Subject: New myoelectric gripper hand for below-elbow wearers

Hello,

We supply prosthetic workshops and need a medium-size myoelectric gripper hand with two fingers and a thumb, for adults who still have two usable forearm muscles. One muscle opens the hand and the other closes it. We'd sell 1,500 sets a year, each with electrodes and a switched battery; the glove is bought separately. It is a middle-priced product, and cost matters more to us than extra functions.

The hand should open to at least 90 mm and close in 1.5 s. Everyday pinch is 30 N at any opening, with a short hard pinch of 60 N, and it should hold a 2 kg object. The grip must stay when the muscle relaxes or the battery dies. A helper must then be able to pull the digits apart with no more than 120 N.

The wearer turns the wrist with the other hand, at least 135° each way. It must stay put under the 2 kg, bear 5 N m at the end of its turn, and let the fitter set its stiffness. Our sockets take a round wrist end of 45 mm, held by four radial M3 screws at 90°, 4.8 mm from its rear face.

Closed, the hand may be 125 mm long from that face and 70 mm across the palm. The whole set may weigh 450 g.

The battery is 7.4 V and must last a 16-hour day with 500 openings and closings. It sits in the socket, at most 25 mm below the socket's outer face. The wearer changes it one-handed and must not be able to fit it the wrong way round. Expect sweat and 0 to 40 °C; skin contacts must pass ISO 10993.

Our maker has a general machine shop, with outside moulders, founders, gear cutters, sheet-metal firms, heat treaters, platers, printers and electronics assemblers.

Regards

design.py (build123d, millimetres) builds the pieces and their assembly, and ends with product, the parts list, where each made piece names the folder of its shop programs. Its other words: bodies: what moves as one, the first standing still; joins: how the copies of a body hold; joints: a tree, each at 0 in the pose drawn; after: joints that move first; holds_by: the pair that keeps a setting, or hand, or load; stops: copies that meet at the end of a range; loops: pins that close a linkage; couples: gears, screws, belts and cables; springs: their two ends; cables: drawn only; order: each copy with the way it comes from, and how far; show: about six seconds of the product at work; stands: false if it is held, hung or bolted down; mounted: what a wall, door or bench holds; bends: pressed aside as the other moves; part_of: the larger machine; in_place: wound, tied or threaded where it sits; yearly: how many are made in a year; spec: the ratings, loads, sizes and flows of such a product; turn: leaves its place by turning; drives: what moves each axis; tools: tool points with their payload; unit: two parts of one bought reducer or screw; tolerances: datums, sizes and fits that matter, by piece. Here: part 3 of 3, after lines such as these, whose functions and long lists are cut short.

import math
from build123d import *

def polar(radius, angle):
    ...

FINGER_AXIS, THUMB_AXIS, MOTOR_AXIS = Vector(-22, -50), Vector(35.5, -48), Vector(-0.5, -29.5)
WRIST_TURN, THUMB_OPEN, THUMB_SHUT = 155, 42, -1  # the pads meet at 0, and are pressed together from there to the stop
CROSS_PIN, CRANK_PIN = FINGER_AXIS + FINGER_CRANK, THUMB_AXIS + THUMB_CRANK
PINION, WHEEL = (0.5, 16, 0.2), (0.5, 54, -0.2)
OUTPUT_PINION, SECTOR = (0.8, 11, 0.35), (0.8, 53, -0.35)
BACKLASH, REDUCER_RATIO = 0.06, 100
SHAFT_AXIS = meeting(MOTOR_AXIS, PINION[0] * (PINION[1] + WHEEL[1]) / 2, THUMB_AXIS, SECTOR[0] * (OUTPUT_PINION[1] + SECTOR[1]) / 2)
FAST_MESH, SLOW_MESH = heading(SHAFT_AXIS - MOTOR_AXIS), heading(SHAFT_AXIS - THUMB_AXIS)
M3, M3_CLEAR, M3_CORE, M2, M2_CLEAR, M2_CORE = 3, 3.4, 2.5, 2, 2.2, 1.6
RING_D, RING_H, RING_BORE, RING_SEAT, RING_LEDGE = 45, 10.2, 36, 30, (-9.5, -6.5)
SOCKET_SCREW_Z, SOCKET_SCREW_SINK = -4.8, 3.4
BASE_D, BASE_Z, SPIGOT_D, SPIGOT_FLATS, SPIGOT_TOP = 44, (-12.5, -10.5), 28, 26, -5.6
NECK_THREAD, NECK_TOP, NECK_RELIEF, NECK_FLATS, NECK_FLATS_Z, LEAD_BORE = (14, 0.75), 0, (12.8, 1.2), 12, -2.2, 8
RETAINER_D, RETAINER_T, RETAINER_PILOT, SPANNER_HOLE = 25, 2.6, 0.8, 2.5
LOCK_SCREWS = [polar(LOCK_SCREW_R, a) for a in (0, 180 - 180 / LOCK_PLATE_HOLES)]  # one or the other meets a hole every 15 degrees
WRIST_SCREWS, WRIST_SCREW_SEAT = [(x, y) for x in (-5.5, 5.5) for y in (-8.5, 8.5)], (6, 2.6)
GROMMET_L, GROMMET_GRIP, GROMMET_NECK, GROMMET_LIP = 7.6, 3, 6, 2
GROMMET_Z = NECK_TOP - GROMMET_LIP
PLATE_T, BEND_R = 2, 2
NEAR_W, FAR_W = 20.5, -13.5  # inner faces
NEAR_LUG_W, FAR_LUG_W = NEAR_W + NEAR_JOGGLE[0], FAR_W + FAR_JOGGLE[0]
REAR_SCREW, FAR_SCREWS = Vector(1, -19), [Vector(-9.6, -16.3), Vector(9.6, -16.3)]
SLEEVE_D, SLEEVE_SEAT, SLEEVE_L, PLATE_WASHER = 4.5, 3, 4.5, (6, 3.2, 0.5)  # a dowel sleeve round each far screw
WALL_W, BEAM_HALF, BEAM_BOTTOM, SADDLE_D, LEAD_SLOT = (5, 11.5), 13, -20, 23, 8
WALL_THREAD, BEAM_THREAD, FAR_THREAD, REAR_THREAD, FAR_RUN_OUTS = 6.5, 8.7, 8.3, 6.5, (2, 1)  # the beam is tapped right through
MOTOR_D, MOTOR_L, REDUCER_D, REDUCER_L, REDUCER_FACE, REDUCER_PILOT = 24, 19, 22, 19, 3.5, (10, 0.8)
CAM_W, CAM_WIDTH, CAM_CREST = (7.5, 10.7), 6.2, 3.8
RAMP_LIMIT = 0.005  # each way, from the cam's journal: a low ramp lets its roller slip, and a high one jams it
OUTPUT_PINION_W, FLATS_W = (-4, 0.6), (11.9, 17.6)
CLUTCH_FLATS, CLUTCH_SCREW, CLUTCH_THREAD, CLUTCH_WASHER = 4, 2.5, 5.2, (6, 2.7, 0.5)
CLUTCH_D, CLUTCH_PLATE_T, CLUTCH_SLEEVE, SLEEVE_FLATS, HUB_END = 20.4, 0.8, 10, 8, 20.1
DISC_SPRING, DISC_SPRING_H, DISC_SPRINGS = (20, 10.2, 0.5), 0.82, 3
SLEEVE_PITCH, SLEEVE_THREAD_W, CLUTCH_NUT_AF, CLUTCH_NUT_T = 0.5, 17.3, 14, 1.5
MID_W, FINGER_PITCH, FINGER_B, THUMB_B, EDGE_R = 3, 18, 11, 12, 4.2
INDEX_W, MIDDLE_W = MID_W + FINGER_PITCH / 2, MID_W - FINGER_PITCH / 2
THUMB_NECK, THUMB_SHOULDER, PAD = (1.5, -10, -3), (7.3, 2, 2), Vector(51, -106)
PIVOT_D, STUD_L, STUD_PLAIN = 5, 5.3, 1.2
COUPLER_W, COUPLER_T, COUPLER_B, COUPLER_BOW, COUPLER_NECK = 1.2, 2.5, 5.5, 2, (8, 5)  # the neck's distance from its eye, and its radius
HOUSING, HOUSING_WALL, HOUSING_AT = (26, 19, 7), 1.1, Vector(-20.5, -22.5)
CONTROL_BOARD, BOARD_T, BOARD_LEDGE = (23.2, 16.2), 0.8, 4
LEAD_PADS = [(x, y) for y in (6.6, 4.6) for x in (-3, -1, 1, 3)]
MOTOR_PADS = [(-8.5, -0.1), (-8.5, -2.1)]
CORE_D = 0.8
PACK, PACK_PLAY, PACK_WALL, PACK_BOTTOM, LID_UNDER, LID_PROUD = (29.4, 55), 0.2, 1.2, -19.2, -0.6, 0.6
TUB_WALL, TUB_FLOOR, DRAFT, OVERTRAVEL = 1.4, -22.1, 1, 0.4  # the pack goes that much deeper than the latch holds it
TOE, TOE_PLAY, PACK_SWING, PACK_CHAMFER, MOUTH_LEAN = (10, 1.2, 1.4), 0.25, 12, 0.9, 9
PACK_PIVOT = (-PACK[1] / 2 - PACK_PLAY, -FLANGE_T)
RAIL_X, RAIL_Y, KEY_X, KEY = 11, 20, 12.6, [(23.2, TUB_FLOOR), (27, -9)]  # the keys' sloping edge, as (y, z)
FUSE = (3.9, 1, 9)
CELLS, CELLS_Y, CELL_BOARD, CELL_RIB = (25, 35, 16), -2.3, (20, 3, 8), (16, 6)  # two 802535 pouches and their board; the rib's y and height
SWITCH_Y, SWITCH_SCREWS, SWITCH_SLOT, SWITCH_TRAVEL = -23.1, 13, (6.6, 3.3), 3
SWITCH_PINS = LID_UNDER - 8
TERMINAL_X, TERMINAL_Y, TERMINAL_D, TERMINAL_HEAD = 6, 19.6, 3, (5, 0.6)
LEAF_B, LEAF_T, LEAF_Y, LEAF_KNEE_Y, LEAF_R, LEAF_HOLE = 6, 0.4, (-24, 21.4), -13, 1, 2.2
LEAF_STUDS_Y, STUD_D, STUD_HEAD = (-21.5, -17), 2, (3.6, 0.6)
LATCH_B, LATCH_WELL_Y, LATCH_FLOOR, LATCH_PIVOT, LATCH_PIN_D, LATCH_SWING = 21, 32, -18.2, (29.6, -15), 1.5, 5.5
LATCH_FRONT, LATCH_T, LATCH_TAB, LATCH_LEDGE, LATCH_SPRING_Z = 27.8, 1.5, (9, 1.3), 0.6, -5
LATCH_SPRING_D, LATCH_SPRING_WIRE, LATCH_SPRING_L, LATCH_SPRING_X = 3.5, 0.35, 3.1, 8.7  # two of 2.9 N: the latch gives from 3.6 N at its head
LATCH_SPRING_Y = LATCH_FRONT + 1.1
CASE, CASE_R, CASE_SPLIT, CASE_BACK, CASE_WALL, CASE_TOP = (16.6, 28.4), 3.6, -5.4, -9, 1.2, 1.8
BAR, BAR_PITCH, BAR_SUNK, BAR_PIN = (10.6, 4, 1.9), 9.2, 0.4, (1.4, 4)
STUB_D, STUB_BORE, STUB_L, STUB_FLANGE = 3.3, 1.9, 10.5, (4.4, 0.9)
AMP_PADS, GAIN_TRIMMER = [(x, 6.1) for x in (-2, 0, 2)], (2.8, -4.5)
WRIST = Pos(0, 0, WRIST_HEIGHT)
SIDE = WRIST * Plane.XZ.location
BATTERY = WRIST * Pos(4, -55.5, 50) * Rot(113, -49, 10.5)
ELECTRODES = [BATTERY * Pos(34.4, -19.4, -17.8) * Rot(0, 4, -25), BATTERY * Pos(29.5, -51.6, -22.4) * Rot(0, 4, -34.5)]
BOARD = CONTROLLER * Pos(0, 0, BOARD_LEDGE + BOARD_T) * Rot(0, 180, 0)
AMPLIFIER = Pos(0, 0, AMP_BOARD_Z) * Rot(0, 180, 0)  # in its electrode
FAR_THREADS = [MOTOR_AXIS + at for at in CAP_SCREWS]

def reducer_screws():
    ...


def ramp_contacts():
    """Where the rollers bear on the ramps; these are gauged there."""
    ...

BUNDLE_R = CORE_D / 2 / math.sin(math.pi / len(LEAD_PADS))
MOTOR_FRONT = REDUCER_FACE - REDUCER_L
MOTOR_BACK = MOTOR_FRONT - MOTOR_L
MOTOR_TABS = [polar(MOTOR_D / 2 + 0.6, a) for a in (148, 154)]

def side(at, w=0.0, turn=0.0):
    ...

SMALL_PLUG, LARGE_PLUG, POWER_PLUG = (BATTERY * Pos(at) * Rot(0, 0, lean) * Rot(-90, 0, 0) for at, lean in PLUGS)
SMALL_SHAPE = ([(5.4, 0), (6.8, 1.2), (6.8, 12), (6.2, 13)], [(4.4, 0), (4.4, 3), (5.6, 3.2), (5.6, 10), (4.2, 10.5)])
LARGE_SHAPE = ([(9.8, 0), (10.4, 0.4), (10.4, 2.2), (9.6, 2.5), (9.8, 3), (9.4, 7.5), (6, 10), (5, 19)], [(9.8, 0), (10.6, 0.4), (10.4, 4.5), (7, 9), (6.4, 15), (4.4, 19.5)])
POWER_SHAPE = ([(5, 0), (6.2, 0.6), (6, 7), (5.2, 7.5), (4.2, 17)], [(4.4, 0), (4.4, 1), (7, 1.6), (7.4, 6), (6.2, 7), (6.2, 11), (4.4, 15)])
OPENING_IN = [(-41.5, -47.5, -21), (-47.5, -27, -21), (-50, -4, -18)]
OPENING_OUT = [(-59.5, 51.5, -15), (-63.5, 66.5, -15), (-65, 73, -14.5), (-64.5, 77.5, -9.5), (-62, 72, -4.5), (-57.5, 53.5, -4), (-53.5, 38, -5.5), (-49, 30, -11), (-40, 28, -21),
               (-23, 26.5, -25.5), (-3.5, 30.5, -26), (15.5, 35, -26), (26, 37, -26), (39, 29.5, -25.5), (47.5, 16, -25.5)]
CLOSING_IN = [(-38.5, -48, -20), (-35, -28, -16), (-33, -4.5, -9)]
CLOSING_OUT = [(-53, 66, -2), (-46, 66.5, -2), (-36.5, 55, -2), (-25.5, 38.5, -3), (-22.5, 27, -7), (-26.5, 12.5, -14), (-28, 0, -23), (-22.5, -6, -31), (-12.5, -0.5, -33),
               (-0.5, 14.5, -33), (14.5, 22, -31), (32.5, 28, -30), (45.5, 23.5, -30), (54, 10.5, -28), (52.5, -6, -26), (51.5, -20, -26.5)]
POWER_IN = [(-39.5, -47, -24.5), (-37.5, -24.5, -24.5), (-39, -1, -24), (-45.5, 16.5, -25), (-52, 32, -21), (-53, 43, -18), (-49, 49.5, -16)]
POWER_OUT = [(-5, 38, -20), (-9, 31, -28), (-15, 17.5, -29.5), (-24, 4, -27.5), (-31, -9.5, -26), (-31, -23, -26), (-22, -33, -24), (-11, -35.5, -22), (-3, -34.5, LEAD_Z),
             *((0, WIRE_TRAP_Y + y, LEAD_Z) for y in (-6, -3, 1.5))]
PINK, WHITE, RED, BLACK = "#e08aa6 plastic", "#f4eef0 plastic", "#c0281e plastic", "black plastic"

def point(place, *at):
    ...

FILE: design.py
def way(place, *along):
    return list((place * Pos(*along)).position - place.position)


def through(body, place, at, along):
    return [body, point(place, *at), way(place, *along)]


def flat_core(path, before, after, offset):
    """One core of a flat lead, offset across its path."""
    spots = [Vector(before), *(Vector(point(BATTERY, *p)) for p in path), Vector(after)]
    normal, core = Vector(way(BATTERY, 0, 0, 1)), []
    for a, b, c in zip(spots, spots[1:], spots[2:]):
        along = ((b - a).normalized() + (c - b).normalized()).normalized()
        across = along.cross(normal) if abs(along.dot(normal)) < 0.85 else across
        core.append(["socket", list(b + across.normalized() * offset), list(along)])
    return core


def wrist_core(pad, path, plug, shape, offset, finish):
    """From a controller pad up through the wrist to its socket."""
    x, z = (-1 if pad[1] == LEAD_PADS[0][1] else 1), HOUSING_AT.Y + pad[1]
    bundled = polar(BUNDLE_R, -pad[0] * 180 / len(LEAD_PADS))
    inside = [through("hand", BOARD, (*pad, 0), (0, 0, -1)), through("hand", WRIST, (x - 4, -pad[0], z), (1, 0, 0)), through("hand", WRIST, (x, -pad[0] / 2, z + 4), (0, 0, 1)),
              *(through("hand", WRIST, (x * bundled.X, bundled.Y, high), (0, 0, 1)) for high in (GROMMET_Z - GROMMET_GRIP, NECK_TOP + 1))]
    end = through("socket", plug, (offset, 0, -shape[0][-1][1]), (0, 0, 1))
    return {"d": CORE_D, "finish": finish, "through": [*inside, *flat_core(path, inside[-1][1], end[1], offset), end]}


def electrode_core(k, path, plug, shape, electrode, finish):
    """From the plug through the stub, in which it is glued, to the amplifier's pad: k is -1 for 3.3 V, 0 for the signal, 1 for ground."""
    start = through("socket", plug, (k * CORE_D, 0, shape[1][-1][1]), (0, 0, 1))
    x, z, inner = k * CORE_D / 2, CASE_SPLIT + (0.24 if k else -0.48), CASE[1] / 2 - CASE_WALL - STUB_FLANGE[1]
    pad = AMP_PADS[1 - k]
    inside = [through("socket", electrode, (x, CASE[1] / 2 + STUB_L, z), (0, -1, 0)), through("socket", electrode, (x, inner, z), (0, -1, 0)),
              through("socket", electrode, (3 * x, BAR_PITCH - 0.5, z), (k / 3, -1, 0)), through("socket", electrode * AMPLIFIER, (*pad, BOARD_T / 2), (0, -1, -2))]
    return {"d": CORE_D, "finish": finish, "through": [start, *flat_core(path, start[1], inside[0][1], k * CORE_D), *inside]}


def supply_core(k, finish):
    """From the power plug through the frame's wire trap to a contact leaf's root: k is 1 for plus, -1 for minus."""
    start = through("socket", POWER_PLUG, (k * CORE_D / 2, 0, POWER_SHAPE[1][-1][1]), (0, 0, 1))
    end = through("socket", BATTERY, (k * (TERMINAL_X - LEAF_B / 2 + 0.4), sum(LEAF_STUDS_Y) / 2, TUB_FLOOR + LEAF_T + CORE_D / 2), (k, 1, 0))
    return {"d": CORE_D, "finish": finish, "through": [start, *flat_core(POWER_OUT, start[1], end[1], k * CORE_D / 2), end]}


def motor_core(tab, pad, finish):
    at = side(MOTOR_AXIS + tab)
    return {"d": CORE_D, "finish": finish, "through": [through("hand", at, (0, 0, MOTOR_BACK + 9), (0, 0, 1)), through("hand", at, (0, 0, FAR_W + 1), (0, 0, 1)), through("hand", BOARD, (*pad, 0), (0, 0, 1))]}


def pack_wire(finish, *points):
    return {"d": 0.8, "finish": finish, "through": [through("battery", BATTERY, *p) for p in points]}


TERMINAL_TOP = PACK_BOTTOM + 4.4
CELL_SIDE, CELL_SEAM = CELLS[0] / 2 + 0.3, PACK_BOTTOM + PACK_WALL + CELLS[2] / 2  # the plus wire lies beside the cells, where the two pouches meet
NEAR, FAR, UP = way(SIDE, 0, 0, 1), way(SIDE, 0, 0, -1), way(WRIST, 0, 0, 1)
OUT, UNDER = way(BATTERY, 0, 0, 1), way(BATTERY, 0, 0, -1)


def copies(name, count):
    return [f"{name}-{k + 1}" for k in range(count)]


def put(names, source=None, travel=20):
    step = {"put": [names] if isinstance(names, str) else names}
    return {**step, "from": source, "travel": travel} if source else step


def made(name, material, finish, **more):
    return name, {"folder": name.lower().replace(" ", "_"), "material": material, "finish": finish, **more}


def bought(name, what, finish=None, **more):
    return name, {"bought": what, **({"finish": finish} if finish else {}), **more}


def thread(male, d, pitch, start, end):
    return {"male": male, "d": d, "pitch": pitch, "from": list(start), "to": list(end)}


def stud_threads(length):
    return [thread(True, M3, 0.5, (0, 0, -STUD_PLAIN), (0, 0, -STUD_L)), thread(True, M3, 0.5, (0, 0, length + STUD_PLAIN), (0, 0, length + STUD_L))]


def finger_steps(k):
    return [put(f"Finger core-{k}"), put(f"Finger cover-{k}", NEAR, 12)]


def electrode_steps(k):
    front, behind = way(ELECTRODES[k], 0, 0, 1), way(ELECTRODES[k], 0, 0, -1)
    return [put(f"Electrode case-{k + 1}"), put(copies("Contact bar", 6)[3 * k:3 * k + 3], front, 8), put(f"Electrode board-{k + 1}", behind, 8),
            put([f"Electrode stub-{k + 1}", f"Electrode arm-{k + 1}"], behind, 6), put(f"Electrode back-{k + 1}", behind, 6), put(f"Trimmer plug-{k + 1}", behind, 4)]


ALUMINIUM, CASE_STEEL, STAINLESS, ACETAL = "aluminium 6061-T6", "case-hardening steel 16MnCr5", "stainless steel 303", "acetal (POM)"
TOUGH_STEEL = "alloy steel 42CrMo4"  # bar that is sold quenched and tempered, 900 MPa yield
GOLD, CHAMPAGNE, TAN, SKIN, CREAM = "#c9ae78 anodised aluminium", "#b3a486 anodised aluminium", "#bd8b62 plastic", "#b57d5a plastic", "#e8e2d2 plastic"
BLACK_ANODISED = "#1e1e20 anodised aluminium"
GEAR_MOTOR = "brushed DC gear motor 24 mm, 7.4 V 4.5 W 10000 rpm, with suppression capacitors and planetary reducer 100:1 for peaks of 0.8 N m, 6 mm shaft with two flats"
SLIDE_SWITCH, MR126, MR84 = "slide switch SPDT 30 V 2 A", "ball bearing MR126 6x12x3, play MC4", "ball bearing MR84 4x8x2, play MC4"
PACK_DIP = math.degrees(OVERTRAVEL / (RAIL_Y - PACK_PIVOT[0]))
CLUTCH = ["Clutch hub-1", "Clutch wheel-1", "Clutch plate-1", *copies("Disc spring", DISC_SPRINGS), "Clutch nut-1"]

product = {
    "name": "Myoelectric prosthetic gripper hand",
    "yearly": 1500,
    "pieces": dict([
        made("Wrist ring", ALUMINIUM, GOLD, threads=[thread(False, M3, 0.5, *((*tuple(polar(d / 2, a))[:2], SOCKET_SCREW_Z) for d in (RING_D, RING_BORE))) for a in range(0, 360, 90)]),
        made("Wrist base", ALUMINIUM, GOLD, threads=[thread(True, *NECK_THREAD, (0, 0, NECK_TOP), (0, 0, SPIGOT_TOP + NECK_RELIEF[1]))]),
        made("Wrist bush", ACETAL, "black plastic"),
        made("Friction washer", "phosphor bronze", "bronze"),
        made("Wrist retainer", STAINLESS, "stainless steel", threads=[
            thread(False, *NECK_THREAD, (0, 0, RETAINER_T), (0, 0, -RETAINER_PILOT)), *(thread(False, M2, 0.4, (p.X, p.Y, RETAINER_T), (p.X, p.Y, 0)) for p in LOCK_SCREWS)]),
        made("Lock plate", "stainless steel 304", "stainless steel"),
        made("Gear frame", ALUMINIUM, CHAMPAGNE, threads=[
            *(thread(False, M3, 0.5, (x, BASE_Z[0], w), (x, BASE_Z[0] - WALL_THREAD, w)) for x, w in WRIST_SCREWS),
            *(thread(False, M3, 0.5, (p.X, p.Y, FAR_W + SLEEVE_SEAT), (p.X, p.Y, FAR_W + FAR_THREAD)) for p in FAR_SCREWS),
            thread(False, M3, 0.5, (REAR_SCREW.X, REAR_SCREW.Y, WALL_W[1]), (REAR_SCREW.X, REAR_SCREW.Y, WALL_W[1] - REAR_THREAD))]),
        made("Near plate", "aluminium 5052-H32", CHAMPAGNE),
        made("Far plate", "aluminium 5052-H32", CHAMPAGNE, threads=[thread(False, M2, 0.4, (p.X, p.Y, 0), (p.X, p.Y, PLATE_T)) for p in FAR_THREADS]),
        made("Plate spacer", ALUMINIUM, BLACK_ANODISED),
        made("Finger shaft", STAINLESS, "stainless steel", threads=stud_threads(NEAR_W - FAR_W)),
        made("Thumb shaft", STAINLESS, "stainless steel", threads=stud_threads(NEAR_LUG_W - FAR_LUG_W)),
        made("Finger collar", ACETAL, CREAM),
        made("Thrust spacer", ACETAL, "#7d6650 plastic"),
        made("Finger spacer", ALUMINIUM, "#c2a04c anodised aluminium"),
        made("Finger core", ALUMINIUM, GOLD),
        made("Finger cover", "TPU", SKIN),
        made("Cross pin", TOUGH_STEEL, "blackened steel"),
        made("Thumb core", "aluminium 7075-T6", "#9a9a9c anodised aluminium"),
        made("Thumb cover", "TPU", SKIN),
        made("Thumb hub", "phosphor bronze", "bronze"),
        made("Sector gear", CASE_STEEL, "blackened steel"),
        made("Crank pin", TOUGH_STEEL, "blackened steel"),
        made("Coupler", "aluminium 7075-T6", BLACK_ANODISED),
        made("Pinion shaft", CASE_STEEL, "steel", threads=[thread(False, CLUTCH_SCREW, 0.45, (0, 0, FLATS_W[1]), (0, 0, FLATS_W[1] - CLUTCH_THREAD))]),
        made("Stop lever", "spring steel", "blackened steel"),
        made("Clutch hub", "phosphor bronze", "bronze", threads=[thread(True, CLUTCH_SLEEVE, SLEEVE_PITCH, (0, 0, HUB_END), (0, 0, SLEEVE_THREAD_W))]),
        made("Clutch wheel", CASE_STEEL, "steel"),
        made("Clutch plate", "phosphor bronze", "bronze"),

        made("Clutch nut", "stainless steel 304", "stainless steel", threads=[thread(False, CLUTCH_SLEEVE, SLEEVE_PITCH, (0, 0, CLUTCH_NUT_T), (0, 0, 0))]),
        made("Drive pinion", CASE_STEEL, "steel"),
        made("Backlock ring", "bearing steel 100Cr6", "steel"),
        made("Backlock cam", CASE_STEEL, "steel"),
        made("Backlock driver", TOUGH_STEEL, "blackened steel"),
        made("Backlock spring", "stainless steel 304", "stainless steel"),
        made("Motor cap", "ABS", "#a4693c plastic"),
        made("Controller housing", "ABS", TAN),
        made("Controller board", "FR4", "green plastic"),
        made("Battery frame", "ABS", TAN, set=True),
        made("Contact leaf", "phosphor bronze", "gold", flexible=True),
        made("Battery latch", "ABS", TAN),
        made("Latch spring", "stainless steel 304", "stainless steel"),
        made("Battery tray", "ABS", TAN),
        made("Battery lid", "ABS", TAN),
        made("Battery terminal", "brass C360", "gold"),
        made("Electrode case", "ABS", "#b3a07a plastic"),
        made("Electrode back", "ABS", "#b3a07a plastic"),
        made("Electrode board", "FR4", "green plastic"),
        made("Contact bar", "stainless steel 316", "gold"),
        made("Electrode stub", "rubber EPDM", "black rubber"),
        made("Electrode arm", "rubber EPDM", "black rubber"),
        bought("Trimmer plug", "blanking plug for a 2.2 mm hole", "black rubber", material="rubber EPDM"),
        bought("Wrist spring", "disc spring DIN 2093 C 31.5x16.3x0.8, 687 N", "blackened steel", material="spring steel", flexible=True),
        bought("Wrist screw", "ISO7045 M3x10"),
        bought("Lock screw", "ISO7045 M2x3"),
        bought("Base dowel", "ISO2338 2x6"),
        bought("Lead grommet", "strain relief grommet for an 8 mm hole and a 3 mm cable", "black rubber", material="rubber EPDM"),
        bought("Stop pin", "grooved pin ISO 8745 3x6", "steel", material="steel C45"),
        bought("Finger bush", "flanged polymer bush 5x7x10", CREAM, material=ACETAL),
        bought("Near plate screw", "ISO7045 M3x16"),
        bought("Far plate screw", "ISO7045 M3x10"),
        bought("Plate washer", "small washer ISO 7092 M3", "stainless steel", material="stainless steel 304"),
        bought("Dowel sleeve", "slotted spring pin 4.5x4.5, light series, bore 3.5", "blackened steel", material="spring steel"),
        bought("Pivot nut", "ISO4032 M3"),
        bought("Cap nut", "DIN1587 M3"),
        bought("Pin clip", "DIN6799 4"),
        bought("Coupler bush", "sintered bronze flanged bush 5x7x3", "bronze", material="sintered bronze"),
        bought("Near bush", "sintered bronze flanged bush 6x8x7", "bronze", material="sintered bronze"),
        bought("Far bush", "sintered bronze flanged bush 4x6x3", "bronze", material="sintered bronze"),
        bought("Disc spring", "disc spring DIN 2093 C 20x10.2x0.5, 254 N", "blackened steel", material="spring steel", flexible=True),
        bought("Clutch washer", "ISO7089 M2.5"),
        bought("Clutch screw", "ISO7380 M2.5x5"),
        bought("Backlock roller", "needle roller 2x3, hardened and ground", "steel", material="bearing steel 100Cr6"),
        bought("Bearing inner ring", MR126, "steel", material="bearing steel 100Cr6", grams=0.4),
        bought("Bearing outer ring", MR126, "steel", material="bearing steel 100Cr6", grams=0.9),
        bought("Pinion bearing inner ring", MR84, "steel", material="bearing steel 100Cr6", grams=0.1),
        bought("Pinion bearing outer ring", MR84, "steel", material="bearing steel 100Cr6", grams=0.3),
        bought("Reducer case", GEAR_MOTOR, "#8f8672 paint", material="steel C45", grams=24,
               threads=[thread(False, M2, 0.4, (p.X, p.Y, REDUCER_FACE), (p.X, p.Y, REDUCER_FACE - 4.5)) for p in reducer_screws()]),
        bought("Reducer carrier", GEAR_MOTOR, "steel", material="steel C45", grams=14),
        bought("Motor stator", GEAR_MOTOR, "zinc steel", material="mild steel S235", grams=21),
        bought("Motor rotor", GEAR_MOTOR, "copper", material="copper", grams=10),
        bought("Reducer screw", "ISO7045 M2x12"),
        bought("Motor cap screw", "ISO7045 M2x4"),
        bought("Controller potting", "clear polyurethane potting resin, poured", "clear", grams=1.3),
        bought("Silicone bed", "RTV silicone, poured", "#c4c4c6 plastic", material="silicone"),
        bought("Latch pin", "knurled hinge pin 1.5x24", "stainless steel", material="stainless steel 303"),
        bought("Battery cells", "lithium polymer battery 2S 7.4 V 0.75 Ah with protection board and thermistor", "aluminium", grams=31),
        bought("Fuse", "resettable PTC fuse, strap type, 1.75 A hold", "nickel", grams=0.2),
        bought("Switch body", SLIDE_SWITCH, "zinc steel", material="steel DC01", grams=1,
               threads=[thread(False, M2, 0.4, (x * SWITCH_SCREWS / 2, 0, 0), (x * SWITCH_SCREWS / 2, 0, -1)) for x in (-1, 1)]),
        bought("Switch slider", SLIDE_SWITCH, "black plastic", material="PA6", grams=0.1),
        bought("Switch screw", "countersunk screw ISO 7046 M2x4", "stainless steel", material="stainless steel 304", threads=[thread(True, M2, 0.4, (0, 0, -0.9), (0, 0, -4))]),
        *(bought(f"{lead} {half}", f"keyed in-line connector, {poles}", "#f0ebe0 plastic", material="PVC")
          for lead, poles in (("Opening lead", "3 poles, slim"), ("Closing lead", "3 poles"), ("Power", "2 poles, 3 A")) for half in ("socket", "plug")),
    ]),
    "bodies": {
        "socket": ["Wrist ring-1"],
        "hand": ["Wrist base-1", "Wrist bush-1", "Friction washer-1", "Wrist spring-1", "Wrist retainer-1", "Lock plate-1", "Lock screw-1", *copies("Wrist screw", 4), "Lead grommet-1", "Gear frame-1", "Stop pin-1", "Near plate-1",
                 "Far plate-1", "Plate spacer-1", "Near plate screw-1", *copies("Far plate screw", 2), "Finger shaft-1", "Thumb shaft-1", *copies("Pivot nut", 4), "Finger collar-1",
                 "Thrust spacer-1", "Near bush-1", "Far bush-1", "Backlock ring-1", "Bearing outer ring-1", "Reducer case-1", "Motor stator-1", *copies("Reducer screw", 3),
                 "Pinion bearing outer ring-1", *copies("Base dowel", 2), *copies("Dowel sleeve", 2), *copies("Plate washer", 3), "Motor cap-1", *copies("Motor cap screw", 2),
                 "Controller housing-1", "Controller board-1", "Controller potting-1", "Silicone bed-1"],
        "thumb": ["Thumb core-1", "Thumb cover-1", "Thumb hub-1", "Sector gear-1", "Crank pin-1", "Pin clip-2"],
        "fingers": [*copies("Finger core", 2), *copies("Finger cover", 2), "Finger spacer-1", *copies("Finger bush", 2), "Cross pin-1", *copies("Cap nut", 2), "Pin clip-1"],
        "coupler": ["Coupler-1", *copies("Coupler bush", 2)],
        "clutch": ["Pinion shaft-1", "Stop lever-1", *CLUTCH, "Clutch washer-1", "Clutch screw-1"],
        "backlock": ["Backlock cam-1", "Drive pinion-1", "Backlock driver-1", *copies("Backlock roller", 4), *copies("Backlock spring", 2), "Bearing inner ring-1", "Pinion bearing inner ring-1",
                     "Reducer carrier-1"],
        "rotor": ["Motor rotor-1"],
        "latch": ["Battery latch-1"],
        "battery": ["Battery tray-1", "Battery lid-1", *copies("Battery terminal", 2), "Battery cells-1", "Fuse-1", "Switch body-1", *copies("Switch screw", 2)],
        "slider": ["Switch slider-1"],
    },
    "joins": [
        ["Lead grommet-1", "Wrist base-1", "press"], ["Stop pin-1", "Gear frame-1", "press"], ["Backlock ring-1", "Gear frame-1", "press"], ["Near bush-1", "Gear frame-1", "press"], ["Far bush-1", "Far plate-1", "press"],
        *([dowel_copy, "Gear frame-1", "press"] for dowel_copy in copies("Base dowel", 2) + copies("Dowel sleeve", 2)),
        ["Bearing outer ring-1", "Backlock ring-1", "glue"], ["Bearing inner ring-1", "Backlock cam-1", "press"], ["Pinion bearing inner ring-1", "Backlock cam-1", "press"],
        ["Drive pinion-1", "Backlock cam-1", "glue"], ["Controller board-1", "Controller housing-1", "glue"], ["Controller potting-1", "Controller housing-1", "glue"],
        # The silicone is itself the adhesive, and no glue is put on it
        *(["Silicone bed-1", other, "glue"] for other in ("Controller housing-1", "Wrist base-1", "Gear frame-1")),
        *([f"Finger cover-{k}", f"Finger core-{k}", "overmould"] for k in (1, 2)), *([name, "Finger spacer-1", "press"] for name in copies("Finger core", 2) + copies("Finger bush", 2)),
        ["Thumb cover-1", "Thumb core-1", "overmould"], ["Thumb core-1", "Thumb hub-1", "press"], ["Sector gear-1", "Thumb hub-1", "press"], ["Crank pin-1", "Sector gear-1", "press"],
        *([bush, "Coupler-1", "press"] for bush in copies("Coupler bush", 2)), ["Pin clip-1", "Cross pin-1", "snap"], ["Pin clip-2", "Crank pin-1", "snap"],
        ["Latch pin-1", "Battery frame-1", "press"], ["Battery lid-1", "Battery tray-1", "glue"], ["Battery cells-1", "Battery tray-1", "glue"],
        ["Fuse-1", "Switch body-1", "solder"], *([leaf_copy, "Battery frame-1", "stake"] for leaf_copy in copies("Contact leaf", 2)),
        *([terminal, "Battery tray-1", "press"] for terminal in copies("Battery terminal", 2)),
        *([f"Electrode back-{k}", f"Electrode case-{k}", "glue"] for k in (1, 2)), *([f"Contact bar-{k + 1}", f"Electrode board-{k // 3 + 1}", "solder"] for k in range(6)),
        # Each electrode is sealed against sweat: bars, stub, arm and back are bedded in adhesive all round
        *([f"Contact bar-{k + 1}", f"Electrode case-{k // 3 + 1}", "glue"] for k in range(6)),
        *([f"Electrode {end}-{k}", f"Electrode {half}-{k}", "glue"] for k in (1, 2) for end in ("stub", "arm") for half in ("case", "back")),
        *([f"Trimmer plug-{k}", f"Electrode back-{k}", "press"] for k in (1, 2)),
    ],
    "joints": [
        {"name": "wrist", "type": "hinge", "on": "socket", "moves": "hand", "at": point(WRIST, 0, 0, RING_LEDGE[1]), "axis": UP, "range": [-WRIST_TURN, WRIST_TURN],
         "holds_by": ["Friction washer-1", "Wrist ring-1"]},
        {"name": "thumb", "type": "hinge", "on": "hand", "moves": "thumb", "at": point(side(THUMB_AXIS), 0, 0, MID_W), "axis": NEAR, "range": [THUMB_SHUT, THUMB_OPEN]},
        {"name": "fingers", "type": "hinge", "on": "hand", "moves": "fingers", "at": point(side(FINGER_AXIS), 0, 0, MID_W), "axis": FAR},
        {"name": "coupler", "type": "hinge", "on": "thumb", "moves": "coupler", "at": point(side(CRANK_PIN), 0, 0, COUPLER_W + COUPLER_T / 2), "axis": NEAR},
        {"name": "clutch", "type": "hinge", "on": "hand", "moves": "clutch", "at": point(side(SHAFT_AXIS), 0, 0, WALL_W[0]), "axis": NEAR},
        {"name": "backlock", "type": "hinge", "on": "hand", "moves": "backlock", "at": point(side(MOTOR_AXIS), 0, 0, CAM_W[1]), "axis": NEAR},
        {"name": "rotor", "type": "hinge", "on": "hand", "moves": "rotor", "at": point(side(MOTOR_AXIS), 0, 0, MOTOR_FRONT), "axis": NEAR},
        {"name": "latch", "type": "hinge", "on": "socket", "moves": "latch", "at": point(BATTERY, 0, *LATCH_PIVOT), "axis": way(BATTERY, -1, 0, 0), "range": [0, LATCH_SWING]},
        # Unlatched, the leaves swing the pack up by 6 mm; from the end of its swing it is lifted out
        {"name": "battery", "type": "hinge", "on": "socket", "moves": "battery", "at": point(BATTERY, 0, *PACK_PIVOT), "axis": way(BATTERY, 1, 0, 0), "range": [-PACK_DIP, PACK_SWING],
         "after": {"latch": LATCH_SWING}, "holds_by": ["Battery latch-1", "Battery lid-1"]},
        {"name": "switch", "type": "slide", "on": "battery", "moves": "slider", "at": point(BATTERY, 0, SWITCH_Y, LID_UNDER), "axis": way(BATTERY, 1, 0, 0), "range": [0, SWITCH_TRAVEL],
         "holds_by": ["Switch slider-1", "Switch body-1"]},
    ],
    "stops": [
        *({"joint": "wrist", "at": end * WRIST_TURN, "between": ["Wrist base-1", "Wrist ring-1"]} for end in (-1, 1)),
        *({"joint": "thumb", "at": at, "between": ["Stop lever-1", "Stop pin-1"]} for at in (THUMB_SHUT, THUMB_OPEN)),
        *({"joint": "latch", "at": at, "between": ["Battery latch-1", "Battery frame-1"]} for at in (0, LATCH_SWING)),
        {"joint": "battery", "at": -PACK_DIP, "between": ["Battery tray-1", "Battery frame-1"]},
        {"joint": "battery", "at": PACK_SWING, "between": ["Battery lid-1", "Battery frame-1"]},
        *({"joint": "switch", "at": at, "between": ["Switch slider-1", "Switch body-1"]} for at in (0, SWITCH_TRAVEL)),
    ],
    "bends": [[f"Contact leaf-{k}", f"Battery terminal-{k}"] for k in (1, 2)],
    "loops": [{"between": ["coupler", "fingers"], "at": point(side(CROSS_PIN), 0, 0, COUPLER_W + COUPLER_T / 2), "axis": NEAR}],
    "couples": [
        {"follows": "clutch", "drive": "thumb", "ratio": -SECTOR[1] / OUTPUT_PINION[1], "between": ["Pinion shaft-1", "Sector gear-1"]},
        {"follows": "backlock", "drive": "clutch", "ratio": -WHEEL[1] / PINION[1], "between": ["Drive pinion-1", "Clutch wheel-1"]},
        {"follows": "rotor", "drive": "backlock", "ratio": REDUCER_RATIO, "between": ["Motor rotor-1", "Reducer carrier-1"], "unit": True},
    ],
    # 5.9 and, at the bridge's limit, 11.1 mN m at the motor, through 1626:1 at half efficiency, pinch with 32 to 37 and 60 to 68 N over the travel.
    # There is no switched brake: the backlock holds the grip, up to the clutch's slip
    "drives": [{"joint": "thumb", "by": ["Motor stator-1", "Motor rotor-1"], "rated": 4.8, "peak": 8.9, "speed": 35, "brake": True}],
    "tools": [{"on": "Thumb cover-1", "at": point(side(PAD), 0, 0, MID_W), "payload_kg": 2}],
    "springs": [{"copy": f"Latch spring-{k}", "from": ["latch", point(BATTERY, x * LATCH_SPRING_X, LATCH_SPRING_Y, LATCH_SPRING_Z)],
                 "to": ["socket", point(BATTERY, x * LATCH_SPRING_X, LATCH_SPRING_Y + LATCH_SPRING_L, LATCH_SPRING_Z)]} for k, x in ((1, -1), (2, 1))],
    # 7.4 V, 1.72 A at most: cells, fuse, slide switch (the stop: it cuts everything), terminals, leaves, power lead, controller.
    # 3.3 V, 2 mA: the controller's regulator, through the two three-core leads, to the electrodes; their third core brings each signal to an input of the controller.
    # Motor (3 ohm, 2.8 A if stalled on a full pack): the controller's H-bridge (3.7 A), which itself holds the current to 1.71 A, through two wires.
    # The backlock needs no current, and there is no encoder: the bridge's current output tells grip and end of travel.
    "cables": [
        *(wrist_core(LEAD_PADS[2 + k], OPENING_IN, SMALL_PLUG, SMALL_SHAPE, k * CORE_D, PINK if k else WHITE) for k in (-1, 0, 1)),
        *(wrist_core(LEAD_PADS[6 + k], CLOSING_IN, LARGE_PLUG, LARGE_SHAPE, k * CORE_D, PINK if k else WHITE) for k in (-1, 0, 1)),
        *(wrist_core(LEAD_PADS[2 - 2 * k], POWER_IN, POWER_PLUG, POWER_SHAPE, k * CORE_D / 2, WHITE) for k in (-1, 1)),
        *(electrode_core(k, OPENING_OUT, SMALL_PLUG, SMALL_SHAPE, ELECTRODES[0], PINK if k else WHITE) for k in (-1, 0, 1)),
        *(electrode_core(k, CLOSING_OUT, LARGE_PLUG, LARGE_SHAPE, ELECTRODES[1], PINK if k else WHITE) for k in (-1, 0, 1)),
        *(supply_core(k, WHITE) for k in (-1, 1)),
        *map(motor_core, MOTOR_TABS, MOTOR_PADS, (RED, BLACK)),
        pack_wire(RED, *(((-3, y, SWITCH_PINS - FUSE[2] + 1.5), (0, -1, 0)) for y in (CELLS_Y - CELLS[1] / 2, SWITCH_Y + FUSE[1] / 2))),
        pack_wire(RED, ((0, SWITCH_Y, SWITCH_PINS), (0, 0, -1)), ((4, SWITCH_Y, SWITCH_PINS - 4), (1, 0, 0)), ((CELL_SIDE - 3.5, SWITCH_Y, CELL_SEAM - 0.5), (1, 0, 0.3)),
                  *(((CELL_SIDE, CELLS_Y + y * CELLS[1] / 2, CELL_SEAM), (0, 1, 0)) for y in (-1, 0, 1)), ((CELL_SIDE - 3.5, TERMINAL_Y, CELL_SEAM), (-1, 0, 0)),
                  ((TERMINAL_X, TERMINAL_Y, TERMINAL_TOP), (0, 0, -1))),
        pack_wire(BLACK, ((-TERMINAL_X, CELLS_Y + CELLS[1] / 2 + CELL_BOARD[1], CELL_SEAM), (0, 1, -1)), ((-TERMINAL_X, TERMINAL_Y, TERMINAL_TOP), (0, 0, -1))),
    ],
    # Screws and nuts are set with thread lock, but for the wrist's retainer and the motor cap's screws; drive pinion and cam bearing with retaining compound.
    # Backlock and clutch are each built in grease, run in and tested on the bench; the frame's shoulder then shuts the backlock's driver in.
    # The drive is meshed with the hand closed and the pinion shaft's flats facing the thumb's axis, which times both stops.
    # The leads are threaded and soldered before the controller is potted and electrodes and pack are shut, and the pack clicks in last
    "order": [
        {"group": "cam", "steps": [put("Backlock cam-1"), put(["Bearing inner ring-1", "Bearing outer ring-1"], NEAR, 12), put("Drive pinion-1", NEAR, 8),
                                   put(["Pinion bearing inner ring-1", "Pinion bearing outer ring-1"], NEAR, 4)]},
        {"group": "backlock", "steps": [put("Backlock ring-1"), put("@cam", FAR, 18), put(copies("Backlock roller", 4), FAR, 8), put(copies("Backlock spring", 2), FAR, 8), put("Backlock driver-1", FAR, 8)]},
        {"group": "clutch", "steps": [put(CLUTCH[0]), *(put(name, NEAR, 8) for name in CLUTCH[1:])]},
        {"group": "drive", "steps": [
            put("Gear frame-1"), put("Stop pin-1", NEAR, 8), put(copies("Dowel sleeve", 2), FAR, 6), put(copies("Base dowel", 2), UP, 6), put("Near bush-1", FAR, 30), put("@backlock", NEAR, 12),
            put(["Reducer case-1", "Reducer carrier-1", "Motor stator-1", "Motor rotor-1"], FAR, 30), put(copies("Reducer screw", 3), NEAR, 24),
            put("Stop lever-1", NEAR, 12), put("@clutch", way(SIDE, *polar(1, FAST_MESH)), 40), put("Pinion shaft-1", FAR, 38), put("Clutch washer-1", NEAR, 6), put("Clutch screw-1", NEAR, 10)]},
        {"group": "middle finger", "steps": [*finger_steps(2), put("Finger spacer-1", NEAR, 12), put("Finger bush-1", FAR, 14), put("Finger bush-2", NEAR, 14), put("Cross pin-1", NEAR, 14), put("Cap nut-2", FAR, 10)]},
        {"group": "index finger", "steps": finger_steps(1)},
        {"group": "thumb", "steps": [put("Thumb core-1"), put("Thumb cover-1", NEAR, 12), put("Thumb hub-1", NEAR, 16), put("Sector gear-1", FAR, 10), put("Crank pin-1", NEAR, 14)]},
        {"group": "coupler", "steps": [put("Coupler-1"), put(copies("Coupler bush", 2), FAR, 6)]},
        {"group": "base", "steps": [put("Wrist base-1"), put("Lead grommet-1", way(WRIST, 0, 0, -1), 16)]},
        {"group": "controller", "steps": [put("Controller housing-1"), put("Controller board-1", [1, 0, 0], 8), {"put": ["Controller potting-1"], "in_place": "poured"}]},
        {"group": "pack lid", "steps": [put("Battery lid-1"), put(["Switch body-1", "Switch slider-1"], UNDER, 10), put(copies("Switch screw", 2), OUT, 8), put("Fuse-1", UNDER, 8)]},
        {"group": "pack", "steps": [put("Battery tray-1"), put(copies("Battery terminal", 2), UNDER, 8), put("Battery cells-1", OUT), put("@pack lid", OUT, 20)]},
        {"group": "latch", "steps": [put("Battery latch-1"), put(copies("Latch spring", 2), way(BATTERY, 0, 1, 0), 4)]},
        {"group": "battery box", "steps": [
            put("Battery frame-1"), put(copies("Contact leaf", 2), OUT, 32),
            {"put": ["@pack"], "turn": {"at": point(BATTERY, 0, *PACK_PIVOT), "axis": way(BATTERY, 1, 0, 0), "angle": PACK_SWING}, "path": [way(BATTERY, 0, TOE[1], 0), way(BATTERY, 0, 0, 25)]},
            put("@latch", OUT, 25), put("Latch pin-1", way(BATTERY, 1, 0, 0), 32)]},
        *({"group": f"electrode {k + 1}", "steps": electrode_steps(k)} for k in (0, 1)),
        put("Far plate-1"), put("Far bush-1", NEAR, 16), put(["Finger shaft-1", "Thumb shaft-1"], NEAR, 12), put(copies("Pivot nut", 4)[2:], FAR, 12), put("Thrust spacer-1", NEAR, 42),
        put("@middle finger", NEAR, 42), put("@thumb", NEAR, 36), put("@coupler", NEAR, 30),
        put("Pin clip-1", way(SIDE, *polar(1, -30)), 8), put("Pin clip-2", UP, 8), put("@index finger", NEAR, 24), put("Cap nut-1", NEAR, 12), put("Finger collar-1", NEAR, 14),
        put("@drive", NEAR, 62), put(copies("Plate washer", 3)[1:], FAR, 22), put(copies("Far plate screw", 2), FAR, 22),
        put("Plate spacer-1", NEAR, 16), put("Near plate-1", NEAR, 20), put("Plate washer-1", NEAR, 6), put("Near plate screw-1", NEAR), put(copies("Pivot nut", 2), NEAR, 16),
        put("Motor cap-1", FAR, 24), put(copies("Motor cap screw", 2), FAR, 26), put("@base", UP, 10), put(copies("Wrist screw", 4), UP, 22),
        *(put(name, UP, 14) for name in ("Wrist bush-1", "Wrist ring-1", "Friction washer-1", "Wrist spring-1", "Wrist retainer-1", "Lock plate-1", "Lock screw-1")),
        put("@controller", [-1, 0, 0]), {"put": ["Silicone bed-1"], "in_place": "poured"},
        *(put(name, OUT, 60) for name in ("@electrode 1", "@electrode 2", "@battery box")),
        *(put([f"{lead} socket-1", f"{lead} plug-1"], OUT if lead == "Closing lead" else UNDER, 40) for lead in ("Closing lead", "Opening lead", "Power")),
    ],
    "show": [{"move": {"thumb": THUMB_OPEN}, "seconds": 1.2}, {"move": {"wrist": 60}, "seconds": 1}, {"move": {"thumb": 14}, "seconds": 0.8}, {"move": {"wrist": -30}, "seconds": 1},
             {"move": {"thumb": THUMB_OPEN, "wrist": 0}, "seconds": 0.8}, {"move": {"thumb": 0}, "seconds": 1.2}],
    "tolerances": {"Backlock cam": {"features": [{"at": at, "place": RAMP_LIMIT, "ra": 0.4} for at in ramp_contacts()]}},
    "stands": False,
    "part_of": "below-elbow prosthesis",
    "mounted": ["Wrist ring-1", "Battery frame-1", *copies("Electrode back", 2)],
    "spec": {"grams": 365, "volts": 7.4, "watts": 12.7, "mates": [["Wrist ring-1", "M3"]],
             "loads": [{"joint": "thumb", "newton_metres": 8.9}, {"joint": "wrist", "newton_metres": 5},
                       *({"on": name, "newtons": newtons, "way": way(SIDE, *polar(1, angle)), "at": point(side(PAD), 0, 0, w)}
                         for name, newtons, angle, w in (("Thumb cover-1", 68, 40, MID_W), ("Finger cover-1", 34, 220, INDEX_W), ("Finger cover-2", 34, 220, MIDDLE_W)))]},
}
